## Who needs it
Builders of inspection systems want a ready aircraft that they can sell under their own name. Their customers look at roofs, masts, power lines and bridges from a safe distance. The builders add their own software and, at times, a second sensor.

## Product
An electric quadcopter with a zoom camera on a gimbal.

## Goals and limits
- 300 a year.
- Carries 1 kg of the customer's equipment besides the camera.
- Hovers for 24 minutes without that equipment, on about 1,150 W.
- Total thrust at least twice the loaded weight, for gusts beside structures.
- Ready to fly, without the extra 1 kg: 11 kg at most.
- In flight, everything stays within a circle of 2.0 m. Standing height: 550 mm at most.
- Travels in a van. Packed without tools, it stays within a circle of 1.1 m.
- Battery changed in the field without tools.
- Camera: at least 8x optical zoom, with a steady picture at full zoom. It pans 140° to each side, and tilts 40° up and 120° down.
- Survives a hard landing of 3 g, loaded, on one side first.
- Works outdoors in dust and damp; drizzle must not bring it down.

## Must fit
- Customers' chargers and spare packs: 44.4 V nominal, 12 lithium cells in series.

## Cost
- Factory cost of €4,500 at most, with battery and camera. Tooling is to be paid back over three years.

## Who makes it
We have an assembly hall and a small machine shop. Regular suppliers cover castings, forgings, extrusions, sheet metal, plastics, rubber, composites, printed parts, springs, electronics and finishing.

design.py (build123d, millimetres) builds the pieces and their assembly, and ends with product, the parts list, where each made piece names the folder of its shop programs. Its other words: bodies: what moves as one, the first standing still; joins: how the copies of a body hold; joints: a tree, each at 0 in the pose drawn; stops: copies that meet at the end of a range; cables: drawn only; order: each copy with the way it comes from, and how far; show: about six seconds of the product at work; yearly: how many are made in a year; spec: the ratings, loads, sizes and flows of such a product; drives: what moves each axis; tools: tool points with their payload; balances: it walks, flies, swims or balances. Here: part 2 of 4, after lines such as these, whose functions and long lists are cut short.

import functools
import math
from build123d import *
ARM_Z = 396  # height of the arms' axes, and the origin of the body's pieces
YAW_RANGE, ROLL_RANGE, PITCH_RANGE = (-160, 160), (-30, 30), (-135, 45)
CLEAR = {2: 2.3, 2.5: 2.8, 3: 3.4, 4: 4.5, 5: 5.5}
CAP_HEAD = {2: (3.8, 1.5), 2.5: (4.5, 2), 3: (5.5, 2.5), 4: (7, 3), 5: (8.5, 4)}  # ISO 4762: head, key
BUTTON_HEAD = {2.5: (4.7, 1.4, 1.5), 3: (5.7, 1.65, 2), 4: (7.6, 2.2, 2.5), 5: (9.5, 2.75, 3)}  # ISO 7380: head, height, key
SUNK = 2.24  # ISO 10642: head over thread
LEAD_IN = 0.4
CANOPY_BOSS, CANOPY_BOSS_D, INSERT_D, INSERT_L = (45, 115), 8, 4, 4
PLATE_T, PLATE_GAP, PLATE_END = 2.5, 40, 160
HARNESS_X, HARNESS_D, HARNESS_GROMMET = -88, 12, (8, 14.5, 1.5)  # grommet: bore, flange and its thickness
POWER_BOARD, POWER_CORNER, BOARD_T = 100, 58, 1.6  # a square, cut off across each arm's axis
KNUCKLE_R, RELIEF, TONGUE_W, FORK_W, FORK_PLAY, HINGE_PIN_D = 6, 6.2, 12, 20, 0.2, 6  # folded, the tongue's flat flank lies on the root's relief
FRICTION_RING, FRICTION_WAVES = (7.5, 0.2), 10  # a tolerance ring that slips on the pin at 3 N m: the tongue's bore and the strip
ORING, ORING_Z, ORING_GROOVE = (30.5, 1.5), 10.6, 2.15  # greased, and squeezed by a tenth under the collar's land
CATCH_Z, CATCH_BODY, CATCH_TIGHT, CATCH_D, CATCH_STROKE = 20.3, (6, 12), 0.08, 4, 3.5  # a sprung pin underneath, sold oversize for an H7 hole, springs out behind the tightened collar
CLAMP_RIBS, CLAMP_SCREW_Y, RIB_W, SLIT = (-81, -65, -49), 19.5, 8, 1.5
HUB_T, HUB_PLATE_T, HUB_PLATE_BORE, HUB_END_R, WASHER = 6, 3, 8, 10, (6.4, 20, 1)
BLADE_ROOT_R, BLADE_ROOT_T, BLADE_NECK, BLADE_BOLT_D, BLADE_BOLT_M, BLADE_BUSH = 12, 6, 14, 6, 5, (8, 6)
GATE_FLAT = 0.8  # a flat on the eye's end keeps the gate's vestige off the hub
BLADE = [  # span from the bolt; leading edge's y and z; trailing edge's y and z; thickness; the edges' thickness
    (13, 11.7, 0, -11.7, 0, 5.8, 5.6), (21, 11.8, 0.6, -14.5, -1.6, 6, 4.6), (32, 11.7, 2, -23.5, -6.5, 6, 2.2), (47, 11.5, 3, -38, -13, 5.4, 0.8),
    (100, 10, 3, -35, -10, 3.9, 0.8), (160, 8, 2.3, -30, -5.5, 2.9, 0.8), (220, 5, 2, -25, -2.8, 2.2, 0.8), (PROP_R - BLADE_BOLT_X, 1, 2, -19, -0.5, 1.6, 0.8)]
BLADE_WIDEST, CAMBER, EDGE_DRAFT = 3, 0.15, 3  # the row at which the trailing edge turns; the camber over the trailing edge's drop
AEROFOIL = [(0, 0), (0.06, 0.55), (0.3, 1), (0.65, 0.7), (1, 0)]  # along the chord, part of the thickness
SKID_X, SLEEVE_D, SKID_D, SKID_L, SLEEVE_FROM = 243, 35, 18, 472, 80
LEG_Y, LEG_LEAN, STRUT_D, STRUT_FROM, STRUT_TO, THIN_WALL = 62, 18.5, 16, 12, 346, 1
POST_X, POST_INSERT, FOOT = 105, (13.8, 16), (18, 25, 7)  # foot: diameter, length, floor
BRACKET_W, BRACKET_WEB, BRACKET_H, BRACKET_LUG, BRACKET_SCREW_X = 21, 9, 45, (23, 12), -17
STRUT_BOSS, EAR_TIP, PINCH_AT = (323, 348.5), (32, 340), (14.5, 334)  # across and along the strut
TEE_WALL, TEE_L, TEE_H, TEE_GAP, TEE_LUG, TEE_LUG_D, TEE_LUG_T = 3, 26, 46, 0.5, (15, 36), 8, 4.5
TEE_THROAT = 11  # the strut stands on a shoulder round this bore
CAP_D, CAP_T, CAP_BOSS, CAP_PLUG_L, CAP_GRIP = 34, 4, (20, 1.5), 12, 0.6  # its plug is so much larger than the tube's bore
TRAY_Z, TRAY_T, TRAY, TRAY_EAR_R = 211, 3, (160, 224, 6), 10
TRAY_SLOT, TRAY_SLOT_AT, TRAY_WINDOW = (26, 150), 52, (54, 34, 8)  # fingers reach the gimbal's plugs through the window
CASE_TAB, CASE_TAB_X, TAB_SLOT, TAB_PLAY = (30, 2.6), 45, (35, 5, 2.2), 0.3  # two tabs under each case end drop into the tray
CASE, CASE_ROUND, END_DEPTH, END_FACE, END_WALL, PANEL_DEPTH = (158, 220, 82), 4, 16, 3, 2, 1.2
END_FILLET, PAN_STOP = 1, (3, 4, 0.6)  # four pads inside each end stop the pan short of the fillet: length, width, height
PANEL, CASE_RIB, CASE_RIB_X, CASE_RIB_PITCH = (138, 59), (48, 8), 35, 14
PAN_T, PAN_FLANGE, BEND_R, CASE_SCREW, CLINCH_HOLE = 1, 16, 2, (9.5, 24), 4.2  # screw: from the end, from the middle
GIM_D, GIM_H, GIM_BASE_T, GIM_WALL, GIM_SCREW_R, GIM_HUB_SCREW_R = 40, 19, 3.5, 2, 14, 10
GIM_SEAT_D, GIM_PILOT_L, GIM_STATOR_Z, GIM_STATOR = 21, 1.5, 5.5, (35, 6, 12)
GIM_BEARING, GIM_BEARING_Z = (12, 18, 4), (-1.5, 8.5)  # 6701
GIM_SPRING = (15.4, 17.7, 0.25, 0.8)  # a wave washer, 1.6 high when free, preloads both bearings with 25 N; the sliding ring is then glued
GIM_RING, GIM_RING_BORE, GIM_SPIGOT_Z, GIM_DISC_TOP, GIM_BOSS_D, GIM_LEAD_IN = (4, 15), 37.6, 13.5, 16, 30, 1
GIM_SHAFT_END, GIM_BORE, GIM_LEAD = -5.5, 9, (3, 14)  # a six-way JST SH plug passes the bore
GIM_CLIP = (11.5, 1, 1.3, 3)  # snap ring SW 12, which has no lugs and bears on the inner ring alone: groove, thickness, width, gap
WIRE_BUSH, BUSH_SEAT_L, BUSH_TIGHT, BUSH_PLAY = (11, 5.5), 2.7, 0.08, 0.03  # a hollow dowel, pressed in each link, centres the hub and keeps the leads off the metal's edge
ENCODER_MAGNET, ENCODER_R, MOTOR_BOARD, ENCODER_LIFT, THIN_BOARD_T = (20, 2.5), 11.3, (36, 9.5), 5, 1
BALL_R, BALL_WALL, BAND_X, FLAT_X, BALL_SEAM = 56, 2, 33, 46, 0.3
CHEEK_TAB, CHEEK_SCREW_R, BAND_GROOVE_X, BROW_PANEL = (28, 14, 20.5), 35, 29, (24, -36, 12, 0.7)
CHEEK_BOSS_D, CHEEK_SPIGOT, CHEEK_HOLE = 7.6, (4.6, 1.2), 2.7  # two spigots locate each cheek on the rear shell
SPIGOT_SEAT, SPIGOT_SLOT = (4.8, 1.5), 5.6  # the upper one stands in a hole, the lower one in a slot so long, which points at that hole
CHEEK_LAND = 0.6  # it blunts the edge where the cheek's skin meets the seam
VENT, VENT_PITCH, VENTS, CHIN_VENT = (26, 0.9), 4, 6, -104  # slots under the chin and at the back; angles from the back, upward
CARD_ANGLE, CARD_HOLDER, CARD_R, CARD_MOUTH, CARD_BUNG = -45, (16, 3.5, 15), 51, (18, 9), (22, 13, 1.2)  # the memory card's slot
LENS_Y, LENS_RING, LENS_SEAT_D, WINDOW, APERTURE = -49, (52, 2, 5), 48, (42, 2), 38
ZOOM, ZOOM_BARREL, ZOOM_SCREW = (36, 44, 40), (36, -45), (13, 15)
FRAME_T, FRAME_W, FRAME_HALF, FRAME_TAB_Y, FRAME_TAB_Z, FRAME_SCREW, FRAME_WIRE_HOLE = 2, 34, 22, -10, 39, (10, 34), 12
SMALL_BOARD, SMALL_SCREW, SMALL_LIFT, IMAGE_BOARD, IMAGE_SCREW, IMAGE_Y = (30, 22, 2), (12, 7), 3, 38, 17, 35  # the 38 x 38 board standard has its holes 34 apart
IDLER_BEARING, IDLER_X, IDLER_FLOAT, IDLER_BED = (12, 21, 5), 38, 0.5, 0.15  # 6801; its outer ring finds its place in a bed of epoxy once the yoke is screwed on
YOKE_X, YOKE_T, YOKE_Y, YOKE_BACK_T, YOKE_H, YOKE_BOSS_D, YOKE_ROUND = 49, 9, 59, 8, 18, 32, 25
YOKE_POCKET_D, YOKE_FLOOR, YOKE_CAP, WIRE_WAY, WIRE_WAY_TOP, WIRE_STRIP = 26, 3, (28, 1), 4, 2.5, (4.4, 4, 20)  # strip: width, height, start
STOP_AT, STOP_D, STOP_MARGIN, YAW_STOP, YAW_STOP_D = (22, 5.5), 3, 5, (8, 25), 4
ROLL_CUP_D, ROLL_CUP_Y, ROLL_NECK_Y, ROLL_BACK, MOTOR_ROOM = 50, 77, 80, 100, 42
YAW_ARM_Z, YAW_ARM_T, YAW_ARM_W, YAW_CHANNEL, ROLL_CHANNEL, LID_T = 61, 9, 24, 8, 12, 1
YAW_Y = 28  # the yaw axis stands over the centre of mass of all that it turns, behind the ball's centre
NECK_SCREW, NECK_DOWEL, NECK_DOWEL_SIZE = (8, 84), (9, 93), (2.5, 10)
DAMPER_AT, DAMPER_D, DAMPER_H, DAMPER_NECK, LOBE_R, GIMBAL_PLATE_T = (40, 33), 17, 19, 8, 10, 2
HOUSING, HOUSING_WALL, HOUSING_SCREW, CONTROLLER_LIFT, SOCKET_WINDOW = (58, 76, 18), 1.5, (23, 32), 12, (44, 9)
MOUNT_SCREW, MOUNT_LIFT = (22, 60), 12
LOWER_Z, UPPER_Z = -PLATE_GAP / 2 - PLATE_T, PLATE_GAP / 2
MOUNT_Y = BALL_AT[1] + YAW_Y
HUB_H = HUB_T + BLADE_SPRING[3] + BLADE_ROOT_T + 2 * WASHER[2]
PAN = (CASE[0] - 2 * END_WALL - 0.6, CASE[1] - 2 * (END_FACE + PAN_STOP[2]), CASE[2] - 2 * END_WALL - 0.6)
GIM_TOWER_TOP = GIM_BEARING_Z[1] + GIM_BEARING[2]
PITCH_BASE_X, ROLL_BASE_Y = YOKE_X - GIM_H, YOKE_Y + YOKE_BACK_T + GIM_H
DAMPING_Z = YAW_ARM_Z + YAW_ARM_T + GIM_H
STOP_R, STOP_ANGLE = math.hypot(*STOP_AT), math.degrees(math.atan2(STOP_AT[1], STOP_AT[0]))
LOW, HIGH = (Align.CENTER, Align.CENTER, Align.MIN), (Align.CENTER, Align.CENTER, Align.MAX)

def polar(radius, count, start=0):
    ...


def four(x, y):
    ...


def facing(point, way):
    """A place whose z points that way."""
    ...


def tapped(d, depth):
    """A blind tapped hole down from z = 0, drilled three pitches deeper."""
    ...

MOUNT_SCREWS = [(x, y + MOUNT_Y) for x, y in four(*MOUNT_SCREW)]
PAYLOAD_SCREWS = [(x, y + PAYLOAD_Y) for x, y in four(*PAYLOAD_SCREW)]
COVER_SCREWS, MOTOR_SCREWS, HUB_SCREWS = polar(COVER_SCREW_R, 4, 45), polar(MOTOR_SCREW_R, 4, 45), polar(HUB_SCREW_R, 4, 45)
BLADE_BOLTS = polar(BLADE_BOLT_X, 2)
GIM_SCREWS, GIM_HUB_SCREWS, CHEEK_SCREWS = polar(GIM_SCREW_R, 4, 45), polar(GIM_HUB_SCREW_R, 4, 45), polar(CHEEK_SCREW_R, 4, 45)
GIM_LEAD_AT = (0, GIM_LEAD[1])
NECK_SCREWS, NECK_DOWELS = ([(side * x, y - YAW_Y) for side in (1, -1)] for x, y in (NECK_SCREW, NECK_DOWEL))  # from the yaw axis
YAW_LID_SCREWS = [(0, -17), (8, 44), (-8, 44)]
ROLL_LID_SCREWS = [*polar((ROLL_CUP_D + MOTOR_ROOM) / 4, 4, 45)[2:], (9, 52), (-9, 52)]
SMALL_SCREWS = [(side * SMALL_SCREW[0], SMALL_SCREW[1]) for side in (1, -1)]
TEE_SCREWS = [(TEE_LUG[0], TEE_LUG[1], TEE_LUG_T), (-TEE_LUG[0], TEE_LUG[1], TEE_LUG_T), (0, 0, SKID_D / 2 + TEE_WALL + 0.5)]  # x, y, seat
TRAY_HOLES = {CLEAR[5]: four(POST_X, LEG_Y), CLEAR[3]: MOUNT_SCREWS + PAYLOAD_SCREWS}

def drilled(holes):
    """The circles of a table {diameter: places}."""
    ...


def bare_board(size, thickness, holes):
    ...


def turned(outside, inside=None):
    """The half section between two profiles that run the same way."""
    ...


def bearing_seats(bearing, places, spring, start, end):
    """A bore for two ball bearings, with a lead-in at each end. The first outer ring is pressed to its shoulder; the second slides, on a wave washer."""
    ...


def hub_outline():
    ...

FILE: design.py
HUB_PLATE_HOLES = {HUB_PLATE_BORE: [(0, 0)], CLEAR[3]: HUB_SCREWS, BLADE_BOLT_D + 0.1: BLADE_BOLTS}


def make_hub_plate():
    with BuildPart() as plate:
        with BuildSketch():
            add(hub_outline())
            add(drilled(HUB_PLATE_HOLES), mode=Mode.SUBTRACT)
        extrude(amount=HUB_PLATE_T)
    return plate.part


def blade_curve(row, up):
    """From the leading to the trailing edge: the upper face for up = 1, the camber line for 0, the lower face for -1."""
    x, lead_y, lead_z, trail_y, trail_z, thick, edge = row
    draft = abs(up) * edge / 2 * math.tan(math.radians(EDGE_DRAFT))
    points = [(x, lead_y - draft + (trail_y - lead_y + 2 * draft) * s, lead_z + (trail_z - lead_z) * s - CAMBER * trail_z * math.sin(math.pi * s) + up * (edge + (thick - edge) * part) / 2) for s, part in AEROFOIL]
    return Edge.make_spline(points, parameters=[s for s, _ in AEROFOIL])


def aerofoil(row):
    """A cambered section with a land at each edge, drafted from the camber line."""
    upper, camber, lower = (blade_curve(row, up) for up in (1, 0, -1))
    return Wire([upper, Edge.make_line(upper @ 1, camber @ 1), Edge.make_line(camber @ 1, lower @ 1), lower.reversed(), Edge.make_line(lower @ 0, camber @ 0), Edge.make_line(camber @ 0, upper @ 0)])


@functools.cache
def make_ccw_blade():
    """Blades are weighed and paired to 0.05 g, and each rotor is balanced whole, with putty under the bell's spokes."""
    with BuildPart() as blade:
        with BuildSketch() as root:
            Circle(BLADE_ROOT_R)
            Rectangle(BLADE_NECK, 2 * BLADE_ROOT_R, align=(Align.MIN, Align.CENTER))
            split(bisect_by=Plane.YZ.offset(GATE_FLAT - BLADE_ROOT_R))
        extrude(amount=BLADE_ROOT_T / 2, both=True, taper=1)
        add(Solid.make_loft([aerofoil(row) for row in BLADE[:BLADE_WIDEST + 1]]))
        add(Solid.make_loft([aerofoil(row) for row in BLADE[BLADE_WIDEST:]]))
        Cylinder(BLADE_BUSH[0] / 2 - 0.02, BLADE_ROOT_T, mode=Mode.SUBTRACT)
    return blade.part


def make_cw_blade():
    with BuildPart() as blade:
        add(mirror(make_ccw_blade(), Plane.XZ, mode=Mode.PRIVATE))
    return blade.part


# ---------------------------------------------------------------- Undercarriage
LEG = Pos(SKID_X, 0, SLEEVE_D / 2) * Rot(0, -LEG_LEAN, 0)  # origin on the left skid's axis, z up the strut
BRACKET_TOP = Pos(POST_X, 0, ARM_Z + LOWER_Z)
STRUT_IN_BRACKET = BRACKET_TOP.inverse() * LEG
BRACKET_ROUND = (BRACKET_W - BRACKET_WEB) / 2


def on_strut(across, along):
    """A point beside the strut's axis, in the bracket's x and z."""
    point = (STRUT_IN_BRACKET * Pos(across, 0, along)).position
    return point.X, point.Z


def make_leg_bracket():
    half, (low, high) = BRACKET_W / 2, STRUT_BOSS
    with BuildPart() as bracket:
        with BuildSketch(Plane.XZ) as web:
            Polygon((-BRACKET_LUG[0], 0), (-BRACKET_LUG[0], -BRACKET_LUG[1]), (-half, -BRACKET_LUG[1] - 14), (-half, -BRACKET_H), (half, -BRACKET_H),
                    on_strut(-half, low), on_strut(half, low), on_strut(half + 8, low + 5), on_strut(EAR_TIP[0], EAR_TIP[1] - 1.5), on_strut(EAR_TIP[0], EAR_TIP[1] + 1.5),
                    on_strut(half, high - 3), on_strut(half, high), on_strut(-half, high), (half, on_strut(-half, high)[1]), (half, 0), align=None)
            for corner in ((half, on_strut(-half, high)[1]), on_strut(half, high - 3)):
                fillet(min(web.vertices(), key=lambda v: math.dist((v.X, v.Y), corner)), 3.2)
        extrude(amount=BRACKET_WEB / 2, both=True)
        with BuildSketch():
            RectangleRounded(BRACKET_W, BRACKET_W, BRACKET_ROUND)
        extrude(amount=-BRACKET_H)
        with BuildSketch(Plane(STRUT_IN_BRACKET).offset(low)):
            RectangleRounded(BRACKET_W, BRACKET_W, BRACKET_ROUND)
        extrude(amount=high - low)
        Hole(STRUT_D / 2 + 0.05, BRACKET_H)
        with Locations((BRACKET_SCREW_X, 0, 0)):
            add(tapped(4, 9), mode=Mode.SUBTRACT)
        with Locations(STRUT_IN_BRACKET * Pos(0, 0, STRUT_TO)):
            Cylinder(STRUT_D / 2, STRUT_TO - low, align=HIGH, mode=Mode.SUBTRACT)
        with Locations(STRUT_IN_BRACKET * Pos(STRUT_D / 4, 0, (low + high) / 2)):
            Box(EAR_TIP[0], SLIT, high - low + 2, align=(Align.MIN, Align.CENTER, Align.CENTER), mode=Mode.SUBTRACT)
        with Locations(STRUT_IN_BRACKET * facing((PINCH_AT[0], 0, PINCH_AT[1]), (0, 1, 0))):
            Cylinder(CLEAR[3] / 2, BRACKET_WEB, align=LOW, mode=Mode.SUBTRACT)
            Cylinder(3 / 2, BRACKET_WEB, align=HIGH, mode=Mode.SUBTRACT)
    return bracket.part


def strut_seat(length):
    """The tee's bore for the strut, down to a drafted shoulder, and the throat under it."""
    with BuildPart() as seat:
        with Locations(Rot(-90, 0, 0)):
            Cylinder(STRUT_D / 2, length, align=LOW)
        split(bisect_by=Plane((0, STRUT_FROM, STRUT_D / 2)).rotated((-91, 0, 0)))
        with Locations(Rot(-90, 0, 0)):
            Cylinder(TEE_THROAT / 2, length, align=LOW)
    return seat.part


def make_tee_half():
    """The skid lies along x, the strut along y; two halves clamp both."""
    with BuildPart() as tee:
        with Locations(Rot(0, 90, 0), Rot(0, -90, 0)):
            Cylinder(SKID_D / 2 + TEE_WALL, TEE_L / 2, align=LOW)
        with Locations(Rot(-90, 0, 0)):
            Cylinder(STRUT_D / 2 + TEE_WALL, TEE_H, align=LOW)
        split(bisect_by=Plane.XY.offset(TEE_GAP / 2))
        with BuildSketch(Plane.XY.offset(TEE_GAP / 2)):
            with Locations((0, TEE_LUG[1])):
                SlotCenterToCenter(2 * TEE_LUG[0], TEE_LUG_D)
        extrude(amount=TEE_LUG_T - TEE_GAP / 2, taper=2)
        with Locations((0, 0, TEE_SCREWS[2][2])):
            Cone(TEE_LUG_D / 2, TEE_LUG_D / 2 - 0.2, TEE_WALL + 1, align=HIGH)
        with Locations(Rot(0, 90, 0)):
            Cylinder(SKID_D / 2, 2 * TEE_L, mode=Mode.SUBTRACT)
        add(strut_seat(2 * TEE_H), mode=Mode.SUBTRACT)
        with Locations(*[(x, y) for x, y, _ in TEE_SCREWS]):
            Cylinder(CLEAR[3] / 2, TEE_L, align=LOW, mode=Mode.SUBTRACT)
        with BuildSketch():  # draft on the ends
            Rectangle(TEE_L, TEE_L)
            with Locations((0, (TEE_H + TEE_L / 2) / 2)):
                Rectangle(2 * TEE_L, TEE_H - TEE_L / 2)
        extrude(amount=TEE_L / 2, taper=1, mode=Mode.INTERSECT)
    return tee.part


def tube(outside, bore, length, holes=()):
    with BuildPart() as piece:
        Cylinder(outside / 2, length, align=LOW)
        Cylinder(bore / 2, length, align=LOW, mode=Mode.SUBTRACT)
        for place, d, align in holes:
            with Locations(place):
                Cylinder(d / 2, 2 * outside, align=align, mode=Mode.SUBTRACT)
    return piece.part


SLEEVE_L, SLEEVE_BORE = SKID_L / 2 - SLEEVE_FROM, SKID_D - 0.5


def make_skid_sleeve():
    return tube(SLEEVE_D, SLEEVE_BORE, SLEEVE_L)


def make_skid_cap():
    plug = SKID_D - 2 * THIN_WALL + CAP_GRIP
    with BuildPart() as cap:
        revolve(turned([(plug - 2, -CAP_PLUG_L), (plug, 2 - CAP_PLUG_L), (plug, 0), (CAP_D, 0), (CAP_D, CAP_T - 1.5), (CAP_D - 3, CAP_T), (CAP_BOSS[0], CAP_T), (CAP_BOSS[0] - 2, CAP_T + CAP_BOSS[1])],
                       [(plug - 6, -CAP_PLUG_L), (plug - 6.5, 1), (0, 1), (0, CAP_T + CAP_BOSS[1])]), Axis.Z)
    return cap.part


INSERT_OUTSIDE = [(POST_INSERT[0] - 1, -POST_INSERT[1]), (POST_INSERT[0], 0.5 - POST_INSERT[1]), (POST_INSERT[0], 0)]
FOOT_OUTSIDE = [(FOOT[0] - 4, -FOOT[1]), (FOOT[0], 2 - FOOT[1]), (FOOT[0], -LEAD_IN), (FOOT[0] - 2 * LEAD_IN, 0)]
FOOT_WELL = CAP_HEAD[5][0] + 1.5


def make_post_insert():
    with BuildPart() as insert:
        revolve(turned(INSERT_OUTSIDE), Axis.Z)
        Hole(5 / 2)
    return insert.part


def make_post_foot():
    with BuildPart() as foot:
        revolve(turned(FOOT_OUTSIDE), Axis.Z)
        with Locations(facing((0, 0, -FOOT[1]), (0, 0, -1))):
            CounterBoreHole(CLEAR[5] / 2, FOOT_WELL / 2, FOOT[1] - FOOT[2])
    return foot.part


def make_tray():
    with BuildPart() as tray:
        with BuildSketch() as plan:
            RectangleRounded(*TRAY)
            with Locations(*polar(LEG_Y, 2, 90)):
                SlotCenterToCenter(2 * POST_X, 2 * TRAY_EAR_R)
            fillet([v for v in plan.vertices() if abs(abs(v.X) - TRAY[0] / 2) < 0.01 and abs(abs(v.Y) - LEG_Y) < TRAY_EAR_R + 0.01], 2)
            add(drilled(TRAY_HOLES), mode=Mode.SUBTRACT)
            with Locations(*polar(TRAY_SLOT_AT, 2)):
                SlotOverall(TRAY_SLOT[1], TRAY_SLOT[0], rotation=90, mode=Mode.SUBTRACT)
            with Locations(*four(CASE_TAB_X, CASE[1] / 2 - END_DEPTH - TAB_PLAY + TAB_SLOT[1] / 2)):
                RectangleRounded(*TAB_SLOT, mode=Mode.SUBTRACT)
            with Locations((0, MOUNT_Y)):
                RectangleRounded(*TRAY_WINDOW, mode=Mode.SUBTRACT)
        extrude(amount=-TRAY_T)
        with Locations(*MOUNT_SCREWS, *PAYLOAD_SCREWS):
            CounterSinkHole(CLEAR[3] / 2, SUNK * 3 / 2, TRAY_T, 90)
    return tray.part


CASE_SCREWS = [(side, up * CASE_SCREW[1]) for side in (1, -1) for up in (1, -1)]


def make_case_end(pierced=True):
    """Its face lies at z = 0 and looks up; y is the case's height."""
    with BuildPart() as end:
        with BuildSketch(Plane.XY.offset(-END_DEPTH)):
            RectangleRounded(CASE[0], CASE[2], CASE_ROUND)
        extrude(amount=END_DEPTH, taper=0.6)
        fillet(end.edges().group_by(Axis.Z)[-1], 1.5)
        with BuildSketch(Plane.XY.offset(-END_DEPTH)):
            RectangleRounded(CASE[0] - 2 * END_WALL, CASE[2] - 2 * END_WALL, CASE_ROUND - END_WALL)
        extrude(amount=END_DEPTH - END_FACE, taper=0.6, mode=Mode.SUBTRACT)
        fillet(end.faces().filter_by(Plane.XY).sort_by(Axis.Z)[1].edges(), END_FILLET)
        with Locations(*[(side * (PAN[0] - PAN_T) / 2, y, -END_FACE) for side, y in CASE_SCREWS]):
            Box(*PAN_STOP, align=HIGH)
        with BuildSketch():
            RectangleRounded(*PANEL, 4)
            with GridLocations(2 * CASE_RIB_X, CASE_RIB_PITCH, 2, 3):
                RectangleRounded(*CASE_RIB, 2, mode=Mode.SUBTRACT)
        extrude(amount=-PANEL_DEPTH, mode=Mode.SUBTRACT)
        with BuildSketch(Plane.XY.offset(-END_DEPTH)):
            with Locations(*[(x, 1 - CASE[2] / 2) for x in (CASE_TAB_X, -CASE_TAB_X)]):
                Trapezoid(CASE_TAB[0], TRAY_T + 1, 75, align=(Align.CENTER, Align.MIN), rotation=180)
        extrude(amount=CASE_TAB[1], taper=1)
        if pierced:
            with Locations(*[facing((0, up * CASE_SCREW[1], -CASE_SCREW[0]), (1, 0, 0)) for up in (1, -1)]):
                Cylinder(CLEAR[3] / 2, 2 * CASE[0], mode=Mode.SUBTRACT)
    return end.part


def bent_strip(points, thickness):
    """The section of a sheet along its middle line, with the brake's radius in each bend."""
    with BuildSketch() as section:
        with BuildLine():
            FilletPolyline(*points, radius=BEND_R + thickness / 2)
            offset(amount=thickness / 2, side=Side.BOTH, kind=Kind.INTERSECTION)
        make_face()
        for end, before in ((points[0], points[1]), (points[-1], points[-2])):  # square ends
            with Locations(end):
                Rectangle(thickness, 2 * thickness, rotation=math.degrees(math.atan2(end[1] - before[1], end[0] - before[0])), align=(Align.MIN, Align.CENTER), mode=Mode.SUBTRACT)
    return section.sketch


def make_case_pan():
    x, top = (PAN[0] - PAN_T) / 2, PAN[2] - PAN_T / 2
    line = [(PAN[0] / 2 - PAN_FLANGE, top), (x, top), (x, PAN_T / 2)]
    with BuildPart() as pan:
        extrude(Plane.XZ * bent_strip(line + [(-a, b) for a, b in line[::-1]], PAN_T), PAN[1] / 2, both=True)
        with Locations(*[facing((0, y, PAN[2] / 2 + z), (1, 0, 0)) for y, z in four(CASE[1] / 2 - CASE_SCREW[0], CASE_SCREW[1])]):
            Cylinder(CLINCH_HOLE / 2, 2 * CASE[0], mode=Mode.SUBTRACT)
    return pan.part


# ---------------------------------------------------------------- Gimbal drives
GIM_BASE_OUTSIDE = [(GIM_SEAT_D - 0.6, -GIM_PILOT_L), (GIM_SEAT_D, 0.3 - GIM_PILOT_L), (GIM_SEAT_D, 0), (GIM_D, 0), (GIM_D, GIM_BASE_T), (GIM_SEAT_D + 2, GIM_BASE_T),
                    (GIM_SEAT_D + 2, GIM_STATOR_Z), (GIM_SEAT_D, GIM_STATOR_Z), (GIM_SEAT_D, GIM_TOWER_TOP - 0.3), (GIM_SEAT_D - 0.6, GIM_TOWER_TOP)]
GIM_BASE_INSIDE = bearing_seats(GIM_BEARING, GIM_BEARING_Z, GIM_SPRING, -GIM_PILOT_L, GIM_TOWER_TOP)
GIM_CLIP_Z, GIM_SHOULDER, WIRE_HOLE = GIM_BEARING_Z[0] - GIM_CLIP[1], GIM_BEARING[0] + 1.6, WIRE_BUSH[0]
GIM_HUB_OUTSIDE = [(GIM_BEARING[0] - 0.6, GIM_SHAFT_END), (GIM_BEARING[0], GIM_SHAFT_END + 0.3), (GIM_BEARING[0], GIM_CLIP_Z - 0.1), (GIM_CLIP[0], GIM_CLIP_Z - 0.1), (GIM_CLIP[0], GIM_BEARING_Z[0]),
                   (GIM_BEARING[0], GIM_BEARING_Z[0]), (GIM_BEARING[0], GIM_TOWER_TOP), (GIM_SHOULDER, GIM_TOWER_TOP), (GIM_SHOULDER, GIM_SPIGOT_Z), (GIM_RING_BORE - 0.7, GIM_SPIGOT_Z), (GIM_RING_BORE - 0.1, GIM_SPIGOT_Z + 0.3),
                   (GIM_RING_BORE - 0.1, GIM_RING[1]), (GIM_D, GIM_RING[1]), (GIM_D, GIM_DISC_TOP), (GIM_BOSS_D, GIM_DISC_TOP), (GIM_BOSS_D, GIM_H - GIM_LEAD_IN), (GIM_BOSS_D - 2 * GIM_LEAD_IN, GIM_H)]


def wire_bore(start, face):
    """The way for the leads, chamfered at its start, and the wire bush's seat in the face that a link is screwed to."""
    d, depth = WIRE_HOLE, BUSH_SEAT_L
    return [(GIM_BORE + 2 * LEAD_IN, start), (GIM_BORE, start + LEAD_IN), (GIM_BORE, face - depth), (d, face - depth), (d, face - 0.3), (d + 0.6, face)]


GIM_HUB_INSIDE, STUB_INSIDE = wire_bore(GIM_SHAFT_END, GIM_H), wire_bore(IDLER_X - YOKE_X, 0)
BUSH_PILOT, BUSH_GRIP = WIRE_HOLE - BUSH_PLAY, WIRE_HOLE + BUSH_TIGHT
BUSH_OUTSIDE = [(BUSH_PILOT - 0.6, -WIRE_BUSH[1]), (BUSH_PILOT, 0.3 - WIRE_BUSH[1]), (BUSH_PILOT, -YOKE_FLOOR), (BUSH_GRIP, 0.3 - YOKE_FLOOR), (BUSH_GRIP, 0)]
BUSH_INSIDE = [(GIM_BORE, -WIRE_BUSH[1]), (GIM_BORE, -0.6), (GIM_BORE + 1.2, 0)]
MOTOR_WALL_HOLES = {GIM_SEAT_D + 0.2: [(0, 0)], CLEAR[2.5]: GIM_SCREWS, GIM_LEAD[0]: [GIM_LEAD_AT]}  # in each wall that carries a motor
HUB_FACE_HOLES = {WIRE_HOLE: [(0, 0)], CLEAR[2.5]: GIM_HUB_SCREWS}  # in each link that a motor turns
STUB_FLANGE = YOKE_X - IDLER_X - IDLER_BEARING[2] - 0.5
STUB_SEAT = IDLER_BEARING[0] + 0.01  # m5
STUB_OUTSIDE = [(STUB_SEAT - 0.6, IDLER_X - YOKE_X), (STUB_SEAT, IDLER_X - YOKE_X + 0.3), (STUB_SEAT, -STUB_FLANGE - 0.5), (IDLER_BEARING[0] + 2, -STUB_FLANGE - 0.5),
                (IDLER_BEARING[0] + 2, -STUB_FLANGE), (GIM_BOSS_D, -STUB_FLANGE), (GIM_BOSS_D, -GIM_LEAD_IN), (GIM_BOSS_D - 2 * GIM_LEAD_IN, 0)]

# Each motor's mounting face; y points to its leads
YAW_MOTOR = Location(Plane((0, YAW_Y, DAMPING_Z), x_dir=(-1, 0, 0), z_dir=(0, 0, -1)))
ROLL_MOTOR = Location(Plane((0, ROLL_BASE_Y, 0), x_dir=(1, 0, 0), z_dir=(0, -1, 0)))
PITCH_MOTOR = Location(Plane((PITCH_BASE_X, 0, 0), x_dir=(0, 1, 0), z_dir=(1, 0, 0)))


def make_gimbal_base():
    with BuildPart() as base:
        revolve(turned(GIM_BASE_OUTSIDE, GIM_BASE_INSIDE), Axis.Z)
        extrude(drilled({2.5: GIM_SCREWS, GIM_LEAD[0]: [GIM_LEAD_AT]}), GIM_BASE_T, dir=(0, 0, 1), mode=Mode.SUBTRACT)
    return base.part


def make_gimbal_hub():
    with BuildPart() as hub:
        revolve(turned(GIM_HUB_OUTSIDE, GIM_HUB_INSIDE), Axis.Z)
        with Locations((0, 0, GIM_H)):
            with Locations(*GIM_HUB_SCREWS):
                Hole(2.5 / 2)
    return hub.part


def make_stub_shaft():
    with BuildPart() as stub:
        revolve(turned(STUB_OUTSIDE, STUB_INSIDE), Axis.Z)
        with Locations(*GIM_HUB_SCREWS):
            Hole(2.5 / 2)
    return stub.part


def make_wire_bush():
    with BuildPart() as bush:
        revolve(turned(BUSH_OUTSIDE, BUSH_INSIDE), Axis.Z)
    return bush.part


ENCODER_SCREWS = GIM_SCREWS[::2]


def make_motor_board():
    with BuildPart() as board:
        with BuildSketch():
            Circle(MOTOR_BOARD[0] / 2)
            add(drilled({MOTOR_BOARD[1]: [(0, 0)], 2.7: ENCODER_SCREWS}), mode=Mode.SUBTRACT)
        extrude(amount=THIN_BOARD_T)
    return board.part


# ---------------------------------------------------------------- Gimbal mount and links
YAW_LUG = (-YAW_STOP[0], -YAW_STOP[1])
DAMPING_HOLES = {**MOTOR_WALL_HOLES, CLEAR[2.5]: GIM_SCREWS + four(*HOUSING_SCREW), CLEAR[3]: [YAW_LUG], DAMPER_NECK: four(*DAMPER_AT)}
MOUNT_HOLES = {DAMPER_NECK: four(*DAMPER_AT), CLEAR[3]: four(*MOUNT_SCREW)}
CONTROLLER = (HOUSING[0] - 2 * HOUSING_WALL - 1, HOUSING[1] - 2 * HOUSING_WALL - 1, 4)


def lobed(width, length):
    """A plate's outline, with a lobe for each damper."""
    with BuildSketch() as plan:
        RectangleRounded(width, length, 6)
        with Locations(*polar(DAMPER_AT[1], 2, 90)):
            SlotCenterToCenter(2 * DAMPER_AT[0], 2 * LOBE_R)
        fillet([v for v in plan.vertices() if abs(abs(v.X) - width / 2) < 0.01 and abs(abs(v.Y) - DAMPER_AT[1] + LOBE_R) < 0.01], 2.5)
    return plan.sketch


def make_damping_plate():
    with BuildPart() as plate:
        with BuildSketch():
            add(lobed(HOUSING[0] + 2, 2 * (DAMPER_AT[1] + LOBE_R)))
            add(drilled(DAMPING_HOLES), mode=Mode.SUBTRACT)
        extrude(amount=GIMBAL_PLATE_T)
    return plate.part


def make_mount_plate():
    with BuildPart() as plate:
        with BuildSketch():
            RectangleRounded(2 * (DAMPER_AT[0] + LOBE_R), 2 * MOUNT_SCREW[1] + 12, 18)
            RectangleRounded(HOUSING[0] + 5, HOUSING[1] + 5, 8, mode=Mode.SUBTRACT)
            add(drilled(MOUNT_HOLES), mode=Mode.SUBTRACT)
        extrude(amount=GIMBAL_PLATE_T)
    return plate.part


HOUSING_STEP = CONTROLLER_LIFT + BOARD_T  # the corner posts begin over the controller


def make_yaw_housing():
    room = (HOUSING[0] - 2 * HOUSING_WALL, HOUSING[1] - 2 * HOUSING_WALL)
    with BuildPart() as housing:
        with BuildSketch():
            RectangleRounded(*HOUSING[:2], 6)
        extrude(amount=HOUSING[2])
        with BuildSketch():
            RectangleRounded(*room, 4.5)
        extrude(amount=HOUSING_STEP, mode=Mode.SUBTRACT)
        with BuildSketch() as over:
            Rectangle(*room)
            with Locations(*four(HOUSING_SCREW[0] + 7, HOUSING_SCREW[1] + 7)):
                RectangleRounded(21, 21, 3, mode=Mode.SUBTRACT)
            fillet([v for v in over.vertices() if abs(v.X) > room[0] / 2 - 0.01 or abs(v.Y) > room[1] / 2 - 0.01], 3.2)
        extrude(amount=HOUSING[2] - HOUSING_WALL, mode=Mode.SUBTRACT)
        with BuildSketch():  # the sockets for power, control and Ethernet
            RectangleRounded(*SOCKET_WINDOW, 3.2)
            add(drilled({2.5: four(*HOUSING_SCREW)}))
        extrude(amount=HOUSING[2], mode=Mode.SUBTRACT)
    return housing.part


def make_controller_board():
    return bare_board(CONTROLLER, BOARD_T, {2.7: four(*HOUSING_SCREW)})


def keyhole(d, width, length, radius):
    """A disc with a neck along +y."""
    with BuildSketch() as plan:
        Circle(d / 2)
        Rectangle(width, length, align=(Align.CENTER, Align.MIN))
        fillet([v for v in plan.vertices() if 0 < v.Y < d / 2], radius)
    return plan.sketch


YAW_POCKET_H, YAW_ARM_L = YAW_ARM_T - YOKE_FLOOR, ROLL_BACK - YAW_Y


def make_yaw_arm():
    with BuildPart() as arm:
        extrude(keyhole(GIM_D, YAW_ARM_W, YAW_ARM_L, 10), YAW_ARM_T, dir=(0, 0, 1))
        with BuildSketch():  # screw heads and wires
            Circle(YOKE_POCKET_D / 2)
            with Locations((0, YAW_ARM_L / 2 - 1)):
                SlotOverall(YAW_ARM_L - 2, YAW_CHANNEL, rotation=90)
        extrude(amount=YAW_POCKET_H, mode=Mode.SUBTRACT)
        extrude(drilled({**HUB_FACE_HOLES, CLEAR[2.5]: GIM_HUB_SCREWS + NECK_SCREWS, NECK_DOWEL_SIZE[0] + 0.02: NECK_DOWELS, YAW_STOP_D - 0.02: [YAW_STOP], 2: YAW_LID_SCREWS}), YAW_ARM_T, dir=(0, 0, 1), mode=Mode.SUBTRACT)
    return arm.part


def lid(plan, screws):
    with BuildPart() as cover:
        with BuildSketch():
            add(plan)
            add(drilled({CLEAR[2]: screws}), mode=Mode.SUBTRACT)
        extrude(amount=LID_T)
    return cover.part


def make_yaw_lid():
    return lid(keyhole(GIM_D, YAW_ARM_W, ROLL_NECK_Y - YAW_Y - 0.3, 10), YAW_LID_SCREWS)


def make_roll_lid():
    return lid(keyhole(ROLL_CUP_D, YAW_ARM_W, YAW_ARM_Z, 10), ROLL_LID_SCREWS)


# The roll post is drawn as its motor is: z = 0 is the motor's seat, z points forward and y up
POST_BACK, POST_NECK, POST_FRONT = ROLL_BASE_Y - ROLL_BACK, ROLL_BASE_Y - ROLL_NECK_Y, ROLL_BASE_Y - ROLL_CUP_Y
POST_TAPS, POST_DOWELS = ([(x, YAW_ARM_Z, ROLL_BASE_Y - YAW_Y - y) for x, y in places] for places in (NECK_SCREWS, NECK_DOWELS))

def make_roll_post():
    with BuildPart() as post:
        extrude(Pos(0, 0, POST_BACK) * keyhole(ROLL_CUP_D, YAW_ARM_W, YAW_ARM_Z, 10), POST_NECK - POST_BACK, dir=(0, 0, 1))
        Cylinder(ROLL_CUP_D / 2 - 0.5, POST_FRONT, align=LOW)
        Cylinder(MOTOR_ROOM / 2, POST_FRONT, align=LOW, mode=Mode.SUBTRACT)
        with BuildSketch(Plane.XY.offset(POST_NECK)):  # the roll stop's pin swings in this notch
            swing = ROLL_RANGE[1] + STOP_MARGIN
            Polygon((0, 0), polar(ROLL_CUP_D, 1, STOP_ANGLE - swing)[0], polar(ROLL_CUP_D, 1, STOP_ANGLE + swing)[0], align=None)
        extrude(amount=POST_FRONT, mode=Mode.SUBTRACT)
        extrude(Pos(0, 0, POST_BACK) * keyhole(MOTOR_ROOM, ROLL_CHANNEL, YAW_ARM_Z, 2), -GIM_WALL - POST_BACK, dir=(0, 0, 1), mode=Mode.SUBTRACT)
        extrude(drilled(MOTOR_WALL_HOLES), GIM_WALL, dir=(0, 0, -1), mode=Mode.SUBTRACT)
        with Locations(*[facing((x, y, POST_BACK), (0, 0, -1)) for x, y in ROLL_LID_SCREWS]):
            add(tapped(2, 5), mode=Mode.SUBTRACT)
        with Locations(*[facing(point, (0, 1, 0)) for point in POST_TAPS]):
            add(tapped(2.5, 8), mode=Mode.SUBTRACT)
        with Locations(*[facing(point, (0, 1, 0)) for point in POST_DOWELS]):
            Cylinder((NECK_DOWEL_SIZE[0] - 0.02) / 2, NECK_DOWEL_SIZE[1] / 2, align=HIGH, mode=Mode.SUBTRACT)
    return post.part


# The outer face of each of the yoke's bosses, and the face inside its back; z looks out of the pocket
YOKE_SIDES = [Plane((side * (YOKE_X + YOKE_T), 0, 0), x_dir=(0, 1, 0), z_dir=(side, 0, 0)) for side in (1, -1)]
YOKE_BACK = Plane((0, YOKE_Y, 0), x_dir=(1, 0, 0), z_dir=(0, -1, 0))
WIRE_WAY_END = YOKE_POCKET_D / 2 - WIRE_WAY / 2
WIRE_WAY_LINE = [(YOKE_X + YOKE_T / 2, WIRE_WAY_END), (YOKE_X + YOKE_T / 2, YOKE_Y + YOKE_BACK_T / 2), (WIRE_WAY_END, YOKE_Y + YOKE_BACK_T / 2)]
WIRE_WAY_R = YOKE_ROUND + YOKE_BACK_T / 2


def yoke_boss(both_ways):
    """A round boss that blends into the yoke's bar."""
    with BuildSketch() as boss:
        Circle(YOKE_BOSS_D / 2)
        Rectangle(YOKE_BOSS_D * (1.4 if both_ways else 0.7), YOKE_H, align=(Align.CENTER if both_ways else Align.MIN, Align.CENTER))
        fillet([v for v in boss.vertices() if abs(abs(v.Y) - YOKE_H / 2) < 0.01 and abs(v.X) < YOKE_BOSS_D / 2], 5.5)
    return boss.sketch


def yoke_plan(start=0):
    """The yoke seen from above, from y = start back."""
    with BuildSketch() as plan:
        RectangleRounded(2 * (YOKE_X + YOKE_T), 2 * (YOKE_Y + YOKE_BACK_T), YOKE_ROUND + YOKE_BACK_T)
        RectangleRounded(2 * YOKE_X, 2 * YOKE_Y, YOKE_ROUND, mode=Mode.SUBTRACT)
        split(bisect_by=Plane.XZ.offset(-start), keep=Keep.BOTTOM)
    return plan.sketch


@functools.cache
def make_yoke():
    with BuildPart() as yoke:
        extrude(yoke_plan(), YOKE_H / 2, both=True)
        for face, depth, both_ways in [(side, YOKE_T, False) for side in YOKE_SIDES] + [(YOKE_BACK, YOKE_BACK_T, True)]:
            extrude(face * yoke_boss(both_ways), depth, dir=-face.z_dir)
            with Locations(face):
                Cylinder(YOKE_POCKET_D / 2, depth - YOKE_FLOOR, align=HIGH, mode=Mode.SUBTRACT)
            extrude([face * hole for hole in drilled(HUB_FACE_HOLES)], depth, dir=-face.z_dir, mode=Mode.SUBTRACT)
        with Locations(*YOKE_SIDES):
            Cylinder(YOKE_CAP[0] / 2 + 0.1, YOKE_CAP[1], align=HIGH, mode=Mode.SUBTRACT)
        with BuildSketch(Plane.XY.offset(WIRE_WAY_TOP)):  # the wires lie in a groove underneath
            with BuildLine():
                FilletPolyline(*WIRE_WAY_LINE, radius=WIRE_WAY_R)
                offset(amount=WIRE_WAY / 2, side=Side.BOTH)
            make_face()
            mirror(about=Plane.YZ)
        extrude(amount=YOKE_BOSS_D, dir=(0, 0, -1), mode=Mode.SUBTRACT)
        with Locations(facing((STOP_AT[0], YOKE_Y, STOP_AT[1]), (0, 1, 0)), facing((-YOKE_X, *STOP_AT), (-1, 0, 0))):
            Cylinder((STOP_D - 0.02) / 2, YOKE_T, align=LOW, mode=Mode.SUBTRACT)
    return yoke.part


def wire_strip():
    """A rubber cord, as it lies in the mouth of the yoke's groove."""
    width, height, start = WIRE_STRIP
    (x, _), (_, y), _ = WIRE_WAY_LINE
    with BuildPart() as strip:
        with BuildSketch():
            with BuildLine():
                FilletPolyline((x, start), (x, y), (start, y), radius=WIRE_WAY_R)
            trace(line_width=width)
        extrude(amount=height / 2, both=True)
    return strip.part


def make_yoke_cap():
    with BuildPart() as cap:
        Cylinder(YOKE_CAP[0] / 2, YOKE_CAP[1], align=HIGH)
    return cap.part


# ---------------------------------------------------------------- Camera ball
def ball(radius):
    """A sphere whose poles lie on the pitch axis."""
    return Solid.make_sphere(radius, Plane((0, 0, 0), x_dir=(0, 0, -1), z_dir=(1, 0, 0)))


def cheek_side(gap):
    """What belongs to the left cheek: all beyond the band, and a tab toward the lens."""
    x, narrow, wide = CHEEK_TAB
    with BuildPart() as side:
        with Locations((BAND_X - gap, 0, 0)):
            Box(BALL_R, 3 * BALL_R, 3 * BALL_R, align=(Align.MIN, Align.CENTER, Align.CENTER))
        with BuildSketch(Plane.XZ):
            Polygon((x - gap, -narrow - gap), (BAND_X, -wide - 2 * gap), (BAND_X, wide + 2 * gap), (x - gap, narrow + gap), align=None)
        extrude(amount=2 * BALL_R)
    return side.part


@functools.cache
def ball_band():
    half, front, back, depth = BROW_PANEL
    with BuildPart() as band:
        add(ball(BALL_R) - ball(BALL_R - BALL_WALL))
        add([cheek_side(BALL_SEAM), mirror(cheek_side(BALL_SEAM), Plane.YZ, mode=Mode.PRIVATE)], mode=Mode.SUBTRACT)
        with BuildSketch() as panel:  # a sunk panel over the lens
            with Locations((0, (front + back) / 2)):
                RectangleRounded(2 * half, back - front, 4)
        add(extrude(panel.sketch, BALL_R + 1, mode=Mode.PRIVATE) - ball(BALL_R - depth), mode=Mode.SUBTRACT)
        for side in (1, -1):
            with Locations((side * BAND_GROOVE_X, 0, 0)):
                groove = Box(0.8, 3 * BALL_R, 3 * BALL_R, mode=Mode.PRIVATE)
            add(groove - ball(BALL_R - 0.5), mode=Mode.SUBTRACT)
            with BuildSketch(Plane.YZ.offset(side * BAND_X)) as lugs:  # for the cheeks' screws
                with PolarLocations(CHEEK_SCREW_R + 8, 4, 45):
                    SlotCenterToCenter(16, CHEEK_BOSS_D)
                add(drilled({1.75: CHEEK_SCREWS}), mode=Mode.SUBTRACT)
            add(extrude(lugs.sketch, 8, dir=(-side, 0, 0), mode=Mode.PRIVATE) & ball(BALL_R - 1))
    return band.part


def round_the_ball(angle):
    """A place at the ball's centre whose z points so far up from the back; x stays the pitch axis."""
    return Rot(angle - 90, 0, 0)


def vents(middle):
    return [round_the_ball(middle + VENT_PITCH * (k - (VENTS - 1) / 2)) * Pos(0, 0, BALL_R - BALL_WALL) for k in range(VENTS)]


CARD, BUNG_R = round_the_ball(CARD_ANGLE), BALL_R - 1.8
REAR_CHEEK_SCREWS = [(y, z) for y, z in CHEEK_SCREWS if y > 0]


def make_front_shell():
    with BuildPart() as shell:
        add(ball_band())
        split(bisect_by=Plane.XZ)
        with BuildSketch(Plane.XZ.offset(-FRAME_TAB_Y)) as bosses:  # for the camera frame
            with Locations(*four(*FRAME_SCREW)):
                Circle(3.25)
        add(extrude(bosses.sketch, BALL_R, mode=Mode.PRIVATE) & ball(BALL_R - 1))
        extrude([Plane.XZ.offset(-FRAME_TAB_Y) * hole for hole in drilled({1.75: four(*FRAME_SCREW)})], 8, dir=(0, -1, 0), mode=Mode.SUBTRACT)
        with Locations(facing((0, LENS_Y, 0), (0, -1, 0))):
            Cylinder(LENS_RING[0] / 2 + 0.5, LENS_RING[2], align=HIGH)
            Cylinder(BALL_R, BALL_R, align=LOW, mode=Mode.SUBTRACT)
            Cylinder(LENS_SEAT_D / 2, 2 * LENS_RING[2], align=HIGH, mode=Mode.SUBTRACT)
        with Locations(*vents(CHIN_VENT)):
            Box(*VENT, 4 * BALL_WALL, mode=Mode.SUBTRACT)
    return shell.part


def make_rear_shell():
    with BuildPart() as shell:
        add(ball_band())
        split(bisect_by=Plane.XZ, keep=Keep.BOTTOM)
        with Locations((0, 2, 0)):  # a lip that enters the front shell
            root = Box(2 * BAND_GROOVE_X - 4, 3, 3 * BALL_R, mode=Mode.PRIVATE)
        add(root & (ball(BALL_R - 1) - ball(BALL_R - BALL_WALL - 1.5)))
        lip = Box(2 * BAND_GROOVE_X - 4, 5, 3 * BALL_R, mode=Mode.PRIVATE)
        add(lip & (ball(BALL_R - BALL_WALL - 0.3) - ball(BALL_R - BALL_WALL - 1.4)))
        upper, lower = REAR_CHEEK_SCREWS
        for side in (1, -1):
            with BuildSketch(Plane.YZ.offset(side * BAND_X)):
                with Locations(upper):
                    Circle(SPIGOT_SEAT[0] / 2)
                with Locations(lower):
                    SlotOverall(SPIGOT_SLOT, SPIGOT_SEAT[0], rotation=90)
            extrude(amount=SPIGOT_SEAT[1], dir=(-side, 0, 0), mode=Mode.SUBTRACT)
        seat = Plane.XZ.offset(-IMAGE_Y)  # bosses for the image board
        with BuildSketch(seat) as bosses:
            with Locations(*four(IMAGE_SCREW, IMAGE_SCREW)):
                Circle(3)
        add(extrude(bosses.sketch, -BALL_R, mode=Mode.PRIVATE) & ball(BALL_R - 1))
        extrude([seat * hole for hole in drilled({1.75: four(IMAGE_SCREW, IMAGE_SCREW)})], 8, dir=(0, 1, 0), mode=Mode.SUBTRACT)
        with Locations(*vents(0)):
            Box(*VENT, 4 * BALL_WALL, mode=Mode.SUBTRACT)
        width, thick, length = CARD_HOLDER  # a cradle for the card's holder, and a well for its bung
        add(CARD * Pos(0, 0, CARD_R - 1.5) * Solid.make_box(CARD_BUNG[0] + 2, CARD_BUNG[1] + 2, BALL_R, Plane((-CARD_BUNG[0] / 2 - 1, -CARD_BUNG[1] / 2 - 1, 0))) & ball(BALL_R - 0.5))
        with Locations(CARD * Pos(0, 0, CARD_R)):
            Box(width + 3, thick + 3, length / 2, align=HIGH)
            Box(width + 0.3, thick + 0.3, length, align=HIGH, mode=Mode.SUBTRACT)
        for size, radius, level in ((CARD_MOUTH, 2, CARD_R), ((CARD_BUNG[0] + 0.4, CARD_BUNG[1] + 0.4), 4, BUNG_R)):
            with BuildSketch(Plane(CARD).offset(level)):
                RectangleRounded(*size, radius)
            extrude(amount=BALL_R - CARD_R, mode=Mode.SUBTRACT)
    return shell.part


CHEEK_SEAT_X = BAND_X + 3  # under the screws' heads


def cheek():
    with BuildPart() as cap:
        add(ball(BALL_R))
        add(split(ball(BALL_R - BALL_WALL), Plane.YZ.offset(FLAT_X - BALL_WALL), Keep.BOTTOM, mode=Mode.PRIVATE), mode=Mode.SUBTRACT)
        split(bisect_by=Plane.YZ.offset(FLAT_X), keep=Keep.BOTTOM)
        add(cheek_side(0), mode=Mode.INTERSECT)
        with BuildSketch(Plane.YZ):  # the land runs round the rim, up to the tab
            Circle(math.sqrt(BALL_R ** 2 - (BAND_X + CHEEK_LAND) ** 2))
            Rectangle(BALL_R, 2 * CHEEK_TAB[2] - 2 * CHEEK_LAND, align=(Align.MAX, Align.CENTER))
        extrude(amount=BALL_R, mode=Mode.INTERSECT)
        with BuildSketch(Plane.YZ.offset(BAND_X)) as bosses:
            with PolarLocations(CHEEK_SCREW_R + 5, 4, 45):
                SlotCenterToCenter(10, CHEEK_BOSS_D)
        add(extrude(bosses.sketch, FLAT_X - BAND_X - 1, mode=Mode.PRIVATE) & ball(BALL_R - 1))
        with Locations(*[facing((BAND_X, y, z), (1, 0, 0)) for y, z in REAR_CHEEK_SCREWS]):
            Cylinder(CHEEK_SPIGOT[0] / 2, CHEEK_SPIGOT[1], align=HIGH)
        with Locations(*[facing((FLAT_X, y, z), (1, 0, 0)) for y, z in CHEEK_SCREWS]):
            CounterBoreHole(CHEEK_HOLE / 2, 2.4, FLAT_X - CHEEK_SEAT_X, FLAT_X - BAND_X + CHEEK_SPIGOT[1])
    return cap.part


def make_motor_cheek():
    with BuildPart() as cap:
        add(cheek())
        with Locations(PITCH_MOTOR * Pos(0, 0, -GIM_WALL)):  # the pitch motor's cup
            Cylinder(MOTOR_ROOM / 2 + BALL_WALL, FLAT_X - PITCH_BASE_X + GIM_WALL - 1, align=LOW)
        with Locations(PITCH_MOTOR):
            Cylinder(MOTOR_ROOM / 2, GIM_H, align=LOW, mode=Mode.SUBTRACT)
        extrude([PITCH_MOTOR * hole for hole in drilled(MOTOR_WALL_HOLES)], GIM_WALL, dir=(-1, 0, 0), mode=Mode.SUBTRACT)
    return cap.part


def make_idler_cheek():
    flat = Plane.YZ.offset(-FLAT_X)
    with BuildPart() as cap:
        add(mirror(cheek(), Plane.YZ, mode=Mode.PRIVATE))
        with Locations(flat):
            Cylinder(STOP_R + 3.5, 4, align=LOW)
            Cylinder(GIM_BOSS_D / 2 + 3, FLAT_X - IDLER_X - IDLER_BEARING[2] + 2, align=LOW)
            Cylinder(IDLER_BEARING[1] / 2 + 2.5, FLAT_X - IDLER_X + IDLER_FLOAT + 1.5, align=LOW)
            Cylinder(GIM_BOSS_D / 2 + 1, FLAT_X - IDLER_X - IDLER_BEARING[2], align=LOW, mode=Mode.SUBTRACT)
            Cylinder(IDLER_BEARING[1] / 2 + IDLER_BED, FLAT_X - IDLER_X + IDLER_FLOAT, align=LOW, mode=Mode.SUBTRACT)
            Cylinder(IDLER_BEARING[1] / 2 - 1, FLAT_X, align=LOW, mode=Mode.SUBTRACT)
        with BuildSketch(flat):  # the pitch stop's pin runs in this groove
            with BuildLine(mode=Mode.PRIVATE) as way:
                CenterArc((0, 0), STOP_R, STOP_ANGLE + PITCH_RANGE[0] - STOP_MARGIN / 2, PITCH_RANGE[1] - PITCH_RANGE[0] + STOP_MARGIN)
            SlotArc(way.edge(), STOP_D + 1)
        extrude(amount=2.2, dir=(1, 0, 0), mode=Mode.SUBTRACT)
    return cap.part


LENS_OUTSIDE = [(LENS_SEAT_D - 1, -LENS_RING[2]), (LENS_SEAT_D - 0.2, LEAD_IN - LENS_RING[2]), (LENS_SEAT_D - 0.2, 0), (LENS_RING[0], 0), (LENS_RING[0], LENS_RING[1] - 1), (LENS_RING[0] - 2, LENS_RING[1])]
WINDOW_Z = -WINDOW[1]
LENS_INSIDE = [(APERTURE, -LENS_RING[2]), (APERTURE, WINDOW_Z), (WINDOW[0] + 0.4, WINDOW_Z), (WINDOW[0] + 0.4, 0), (WINDOW[0] + 4.4, LENS_RING[1])]


def make_lens_ring():
    with BuildPart() as ring:
        revolve(turned(LENS_OUTSIDE, LENS_INSIDE), Axis.Z)
    return ring.part


FRAME_Y = ZOOM[1] / 2  # the web's inner face, against the zoom block


def make_camera_frame():
    middle = FRAME_HALF + FRAME_T / 2
    line = [(FRAME_TAB_Y + FRAME_T / 2, FRAME_TAB_Z), (FRAME_TAB_Y + FRAME_T / 2, middle), (FRAME_Y + FRAME_T / 2, middle)]
    with BuildPart() as frame:
        extrude(Plane.YZ * bent_strip(line + [(y, -z) for y, z in line[::-1]], FRAME_T), FRAME_W / 2, both=True)
        extrude([Plane.XZ * hole for hole in drilled({CLEAR[2]: four(*ZOOM_SCREW), CLEAR[2] + 0.2: four(*FRAME_SCREW), FRAME_WIRE_HOLE: [(0, 0)]})], BALL_R, both=True, mode=Mode.SUBTRACT)
        extrude(drilled({2: SMALL_SCREWS}), BALL_R, both=True, mode=Mode.SUBTRACT)
    return frame.part


def make_gyro_board():
    return bare_board(SMALL_BOARD, THIN_BOARD_T, {2.2: polar(SMALL_SCREW[0], 2)})


# ---------------------------------------------------------------- Bought parts, to their catalogue sizes
def keyed(points, key, top, depth):
    """A screw from its profile, with a hexagon socket."""
    with BuildPart() as screw:
        revolve(turned(points), Axis.Z)
        with BuildSketch(Plane.XY.offset(top)):
            RegularPolygon(key / 2, 6, major_radius=False)
        extrude(amount=-depth, mode=Mode.SUBTRACT)
    return screw.part


def shank(d, length):
    return [(0.76 * d, -length), (d, 0.12 * d - length)]


def cap_screw(d, length):
    head, key = CAP_HEAD[d]
    return keyed([*shank(d, length), (d, 0), (head, 0), (head, 0.9 * d), (head - 0.2 * d, d)], key, d, 0.55 * d)


def button_screw(d, length):
    head, height, key = BUTTON_HEAD[d]
    return keyed([*shank(d, length), (d, 0), (head, 0), (head, 0.15 * height), (0.85 * head, 0.55 * height), (0.52 * head, height)], key, height, 0.6 * height)


def sunk_screw(d, length):
    return keyed([*shank(d, length), (d, -(SUNK - 1) * d / 2), (SUNK * d, 0)], BUTTON_HEAD[d][2], 0, 0.44 * d)


def pan_screw(d, length, head, height, pointed=False):
    tip = [(0.2 * d, -length), (d, 0.8 * d - length)] if pointed else shank(d, length)
    with BuildPart() as screw:
        revolve(turned([*tip, (d, 0), (head, 0), (head, 0.45 * height), (0.62 * head, height)]), Axis.Z)
        with BuildSketch(Plane.XY.offset(height)):
            for turn in (0, 90):
                Rectangle(0.5 * head, 0.12 * head, rotation=turn)
        extrude(amount=-0.55 * height, mode=Mode.SUBTRACT)
    return screw.part


BLADE_BOLT_L, BLADE_BOLT_THREAD = HUB_H + HUB_PLATE_T - HUB_T, HUB_T


def blade_bolt():
    return keyed([*shank(BLADE_BOLT_M, BLADE_BOLT_THREAD), (BLADE_BOLT_M, 0), (BLADE_BOLT_D, 0), (BLADE_BOLT_D, BLADE_BOLT_L), (10, BLADE_BOLT_L), (10, BLADE_BOLT_L + 1.5), (9, BLADE_BOLT_L + 2)], 3, BLADE_BOLT_L + 2, 2)


def hexagon(d, across, length, stud=0):
    """A nut or standoff on z = 0; a stud points down."""
    with BuildPart() as piece:
        with BuildSketch():
            RegularPolygon(across / 2, 6, major_radius=False)
        extrude(amount=length)
        with Locations((0, 0, length)):
            Hole(d / 2, length - 0.8 if stud else length)
        if stud:
            Cylinder(d / 2, stud, align=HIGH)
    return piece.part


def washer(bore, outside, thickness):
    return tube(outside, bore, thickness)


def wave_washer(bore, outside, thickness, fitted):
    height = (fitted - thickness) / 2
    rims = [Edge.make_spline([(x, y, height * (1 + math.cos(3 * math.atan2(y, x)))) for x, y in polar(d / 2, 36)], periodic=True) for d in (bore, outside)]
    with BuildPart() as spring:
        extrude(Face.make_surface_from_curves(*rims), thickness, dir=(0, 0, 1))
    return spring.part


def brass_insert():
    with BuildPart() as insert:
        Cylinder(INSERT_D / 2, INSERT_L, align=HIGH)
        Hole(3 / 2)
    return insert.part


def lock_nut():
    with BuildPart() as nut:
        with BuildSketch():
            RegularPolygon(5.5 / 2, 6, major_radius=False)
        extrude(amount=2.4)
        with Locations((0, 0, 2.4)):
            Cone(2.6, 2.2, 1.6, align=LOW)
        Cylinder(3 / 2, 4, align=LOW, mode=Mode.SUBTRACT)
    return nut.part


def pin(d, length):
    with BuildPart() as piece:
        revolve(turned([(0.8 * d, 0), (d, 0.1 * d), (d, length - 0.1 * d), (0.8 * d, length)]), Axis.Z)
    return piece.part


def clinch_nut():
    with BuildPart() as nut:
        revolve(turned([(CLINCH_HOLE, -0.9), (CLINCH_HOLE, 0), (6.3, 0), (6.3, 1.5)], [(3, -0.9), (3, 1.5)]), Axis.Z)
    return nut.part


def bearing_rings(bore, outside, width):
    """The inner and the outer ring, with its shields."""
    race = bore + 0.325 * (outside - bore)
    with BuildPart() as outer:
        rim = outside - 0.3 * (outside - bore)
        revolve(turned([(outside - 0.4, 0), (outside, 0.2), (outside, width - 0.2), (outside - 0.4, width)],
                       [(rim, 0), (rim, 0.3), (race + 0.1, 0.3), (race + 0.1, width - 0.3), (rim, width - 0.3), (rim, width)]), Axis.Z)
    with BuildPart() as inner:
        revolve(turned([(race, 0), (race, width)], [(bore + 0.4, 0), (bore, 0.2), (bore, width - 0.2), (bore + 0.4, width)]), Axis.Z)
    return inner.part, outer.part


def circlip(groove, thickness):
    with BuildPart() as clip:
        with BuildSketch():
            with Locations((0, 0.3)):
                Circle(groove / 2 + 1.2)
            with Locations((0, -groove / 2 - 1)):
                RectangleRounded(6, 3.4, 0.8)
            Circle(groove / 2, mode=Mode.SUBTRACT)
            Rectangle(1.5, groove, align=(Align.CENTER, Align.MAX), mode=Mode.SUBTRACT)
            with Locations((1.9, -groove / 2 - 1.4), (-1.9, -groove / 2 - 1.4)):
                Circle(0.55, mode=Mode.SUBTRACT)
        extrude(amount=thickness)
    return clip.part


def snap_ring(groove, thickness, width, gap):
    with BuildPart() as ring:
        with BuildSketch():
            Circle(groove / 2 + width)
            Circle(groove / 2, mode=Mode.SUBTRACT)
            Rectangle(gap, groove, align=(Align.CENTER, Align.MAX), mode=Mode.SUBTRACT)
        extrude(amount=thickness)
    return ring.part


def o_ring():
    with BuildPart() as ring:
        Torus(sum(ORING) / 2, ORING[1] / 2)
    return ring.part


def friction_ring():
    """A split sleeve of spring strip, whose waves bite in the tongue while its bore slips on the pin."""
    outside, strip = FRICTION_RING
    wave = (outside - HINGE_PIN_D) / 2
    with BuildPart() as ring:
        with BuildSketch():
            Circle(HINGE_PIN_D / 2 + strip)
            with PolarLocations(HINGE_PIN_D / 2, FRICTION_WAVES, 180 / FRICTION_WAVES):
                Circle(wave + 0.02)
            Circle(HINGE_PIN_D / 2 - 0.02, mode=Mode.SUBTRACT)
            Rectangle(outside, 0.3, align=(Align.MIN, Align.CENTER), mode=Mode.SUBTRACT)
        extrude(amount=TONGUE_W / 2, both=True)
    return ring.part


CATCH_PIN_L = 7


def catch_body():
    with BuildPart() as body:
        Cylinder((CATCH_BODY[0] + CATCH_TIGHT) / 2, CATCH_BODY[1], align=HIGH)
        Hole(CATCH_D / 2 + 0.05, CATCH_PIN_L - 0.2)
    return body.part


def catch_pin():
    top = CATCH_STROKE + 0.2
    with BuildPart() as piece:
        revolve(turned([(CATCH_D, top - CATCH_PIN_L), (CATCH_D, top - 0.5), (CATCH_D - 1, top)]), Axis.Z)
    return piece.part


def lead_seal(outside, length, leads, places, flange=0):
    """A rubber insert with a hole for each lead; it stands on z = 0, its flange on top."""
    with BuildPart() as seal:
        Cylinder(outside / 2, length, align=LOW)
        if flange:
            with Locations((0, 0, length)):
                Cylinder(flange / 2, 1, align=LOW)
        for d, place in zip(leads, places):
            with Locations(place):
                Cylinder(d / 2, 2 * length, align=LOW, mode=Mode.SUBTRACT)
    return seal.part


def harness_grommet():
    bore, flange, thick = HARNESS_GROMMET
    with BuildPart() as grommet:
        with Locations((0, 0, thick / 2), (0, 0, -PLATE_T - thick / 2)):
            Cylinder(flange / 2, thick)
        fillet(grommet.edges().filter_by(GeomType.CIRCLE), 0.4 * thick)
        Cylinder(HARNESS_D / 2, PLATE_T, align=HIGH)
        Cylinder(bore / 2, 4 * PLATE_T, mode=Mode.SUBTRACT)
    return grommet.part


def wound_stator(bore, outside, stack, slots, coil_l, coil_end):
    """A laminated core on z = 0, with a coil on each tooth."""
    root = outside / 2 - 1.4 - coil_l
    with BuildPart() as stator:
        with BuildSketch():
            Circle(outside / 2)
            Circle(outside / 2 - 1.2, mode=Mode.SUBTRACT)
            with PolarLocations(outside / 2, slots, 180 / slots):
                Rectangle(4, 1.4, mode=Mode.SUBTRACT)
            with PolarLocations((outside / 2 + root) / 2 - 0.6, slots):
                Rectangle(outside / 2 - root, 2.2)
            Circle(root - 0.2)
            Circle(bore / 2, mode=Mode.SUBTRACT)
        extrude(amount=stack)
        with BuildPart(mode=Mode.PRIVATE) as coil:
            with BuildSketch(Plane.YZ.offset(root)):
                with Locations((0, stack / 2)):
                    SlotOverall(stack + 2 * coil_end, 1.85 * math.pi * root / slots, rotation=90) if coil_end > 2 else Rectangle(1.85 * math.pi * root / slots, stack + 2 * coil_end)
            extrude(amount=coil_l)
        with PolarLocations(0, slots):
            add(coil.part)
    return stator.part


def magnet_ring(outside, bore, span, stator, stator_z, poles):
    """A steel ring with its magnets, which face the stator across a gap of 0.3."""
    with BuildPart() as ring:
        revolve(turned([(outside, span[0]), (outside, span[1])], [(bore, span[0]), (bore, span[1])]), Axis.Z)
        with Locations((0, 0, stator_z - 0.5)):
            with PolarLocations(stator[0] / 2 + 0.3, poles):
                Box((bore - stator[0]) / 2, 0.8 * math.pi * stator[0] / poles, stator[1] + 1, align=(Align.MIN, Align.CENTER, Align.MIN))
    return ring.part


def block(width, length, height, radius=3, edge=1):
    """A unit in a plain case."""
    with BuildPart() as unit:
        with BuildSketch():
            RectangleRounded(width, length, radius)
        extrude(amount=height)
        if edge:
            chamfer(unit.edges().group_by(Axis.Z)[-1], edge)
    return unit.part


def unit_with_sockets(size):
    """A cased unit with three plain sockets in each end."""
    with BuildPart() as unit:
        add(block(*size))
        with Locations((0, 0, size[2] / 2)):
            with GridLocations(size[0] / 3.6, size[1], 3, 2):
                Box(size[0] / 4.6, 8, 4.5, mode=Mode.SUBTRACT)
    return unit.part
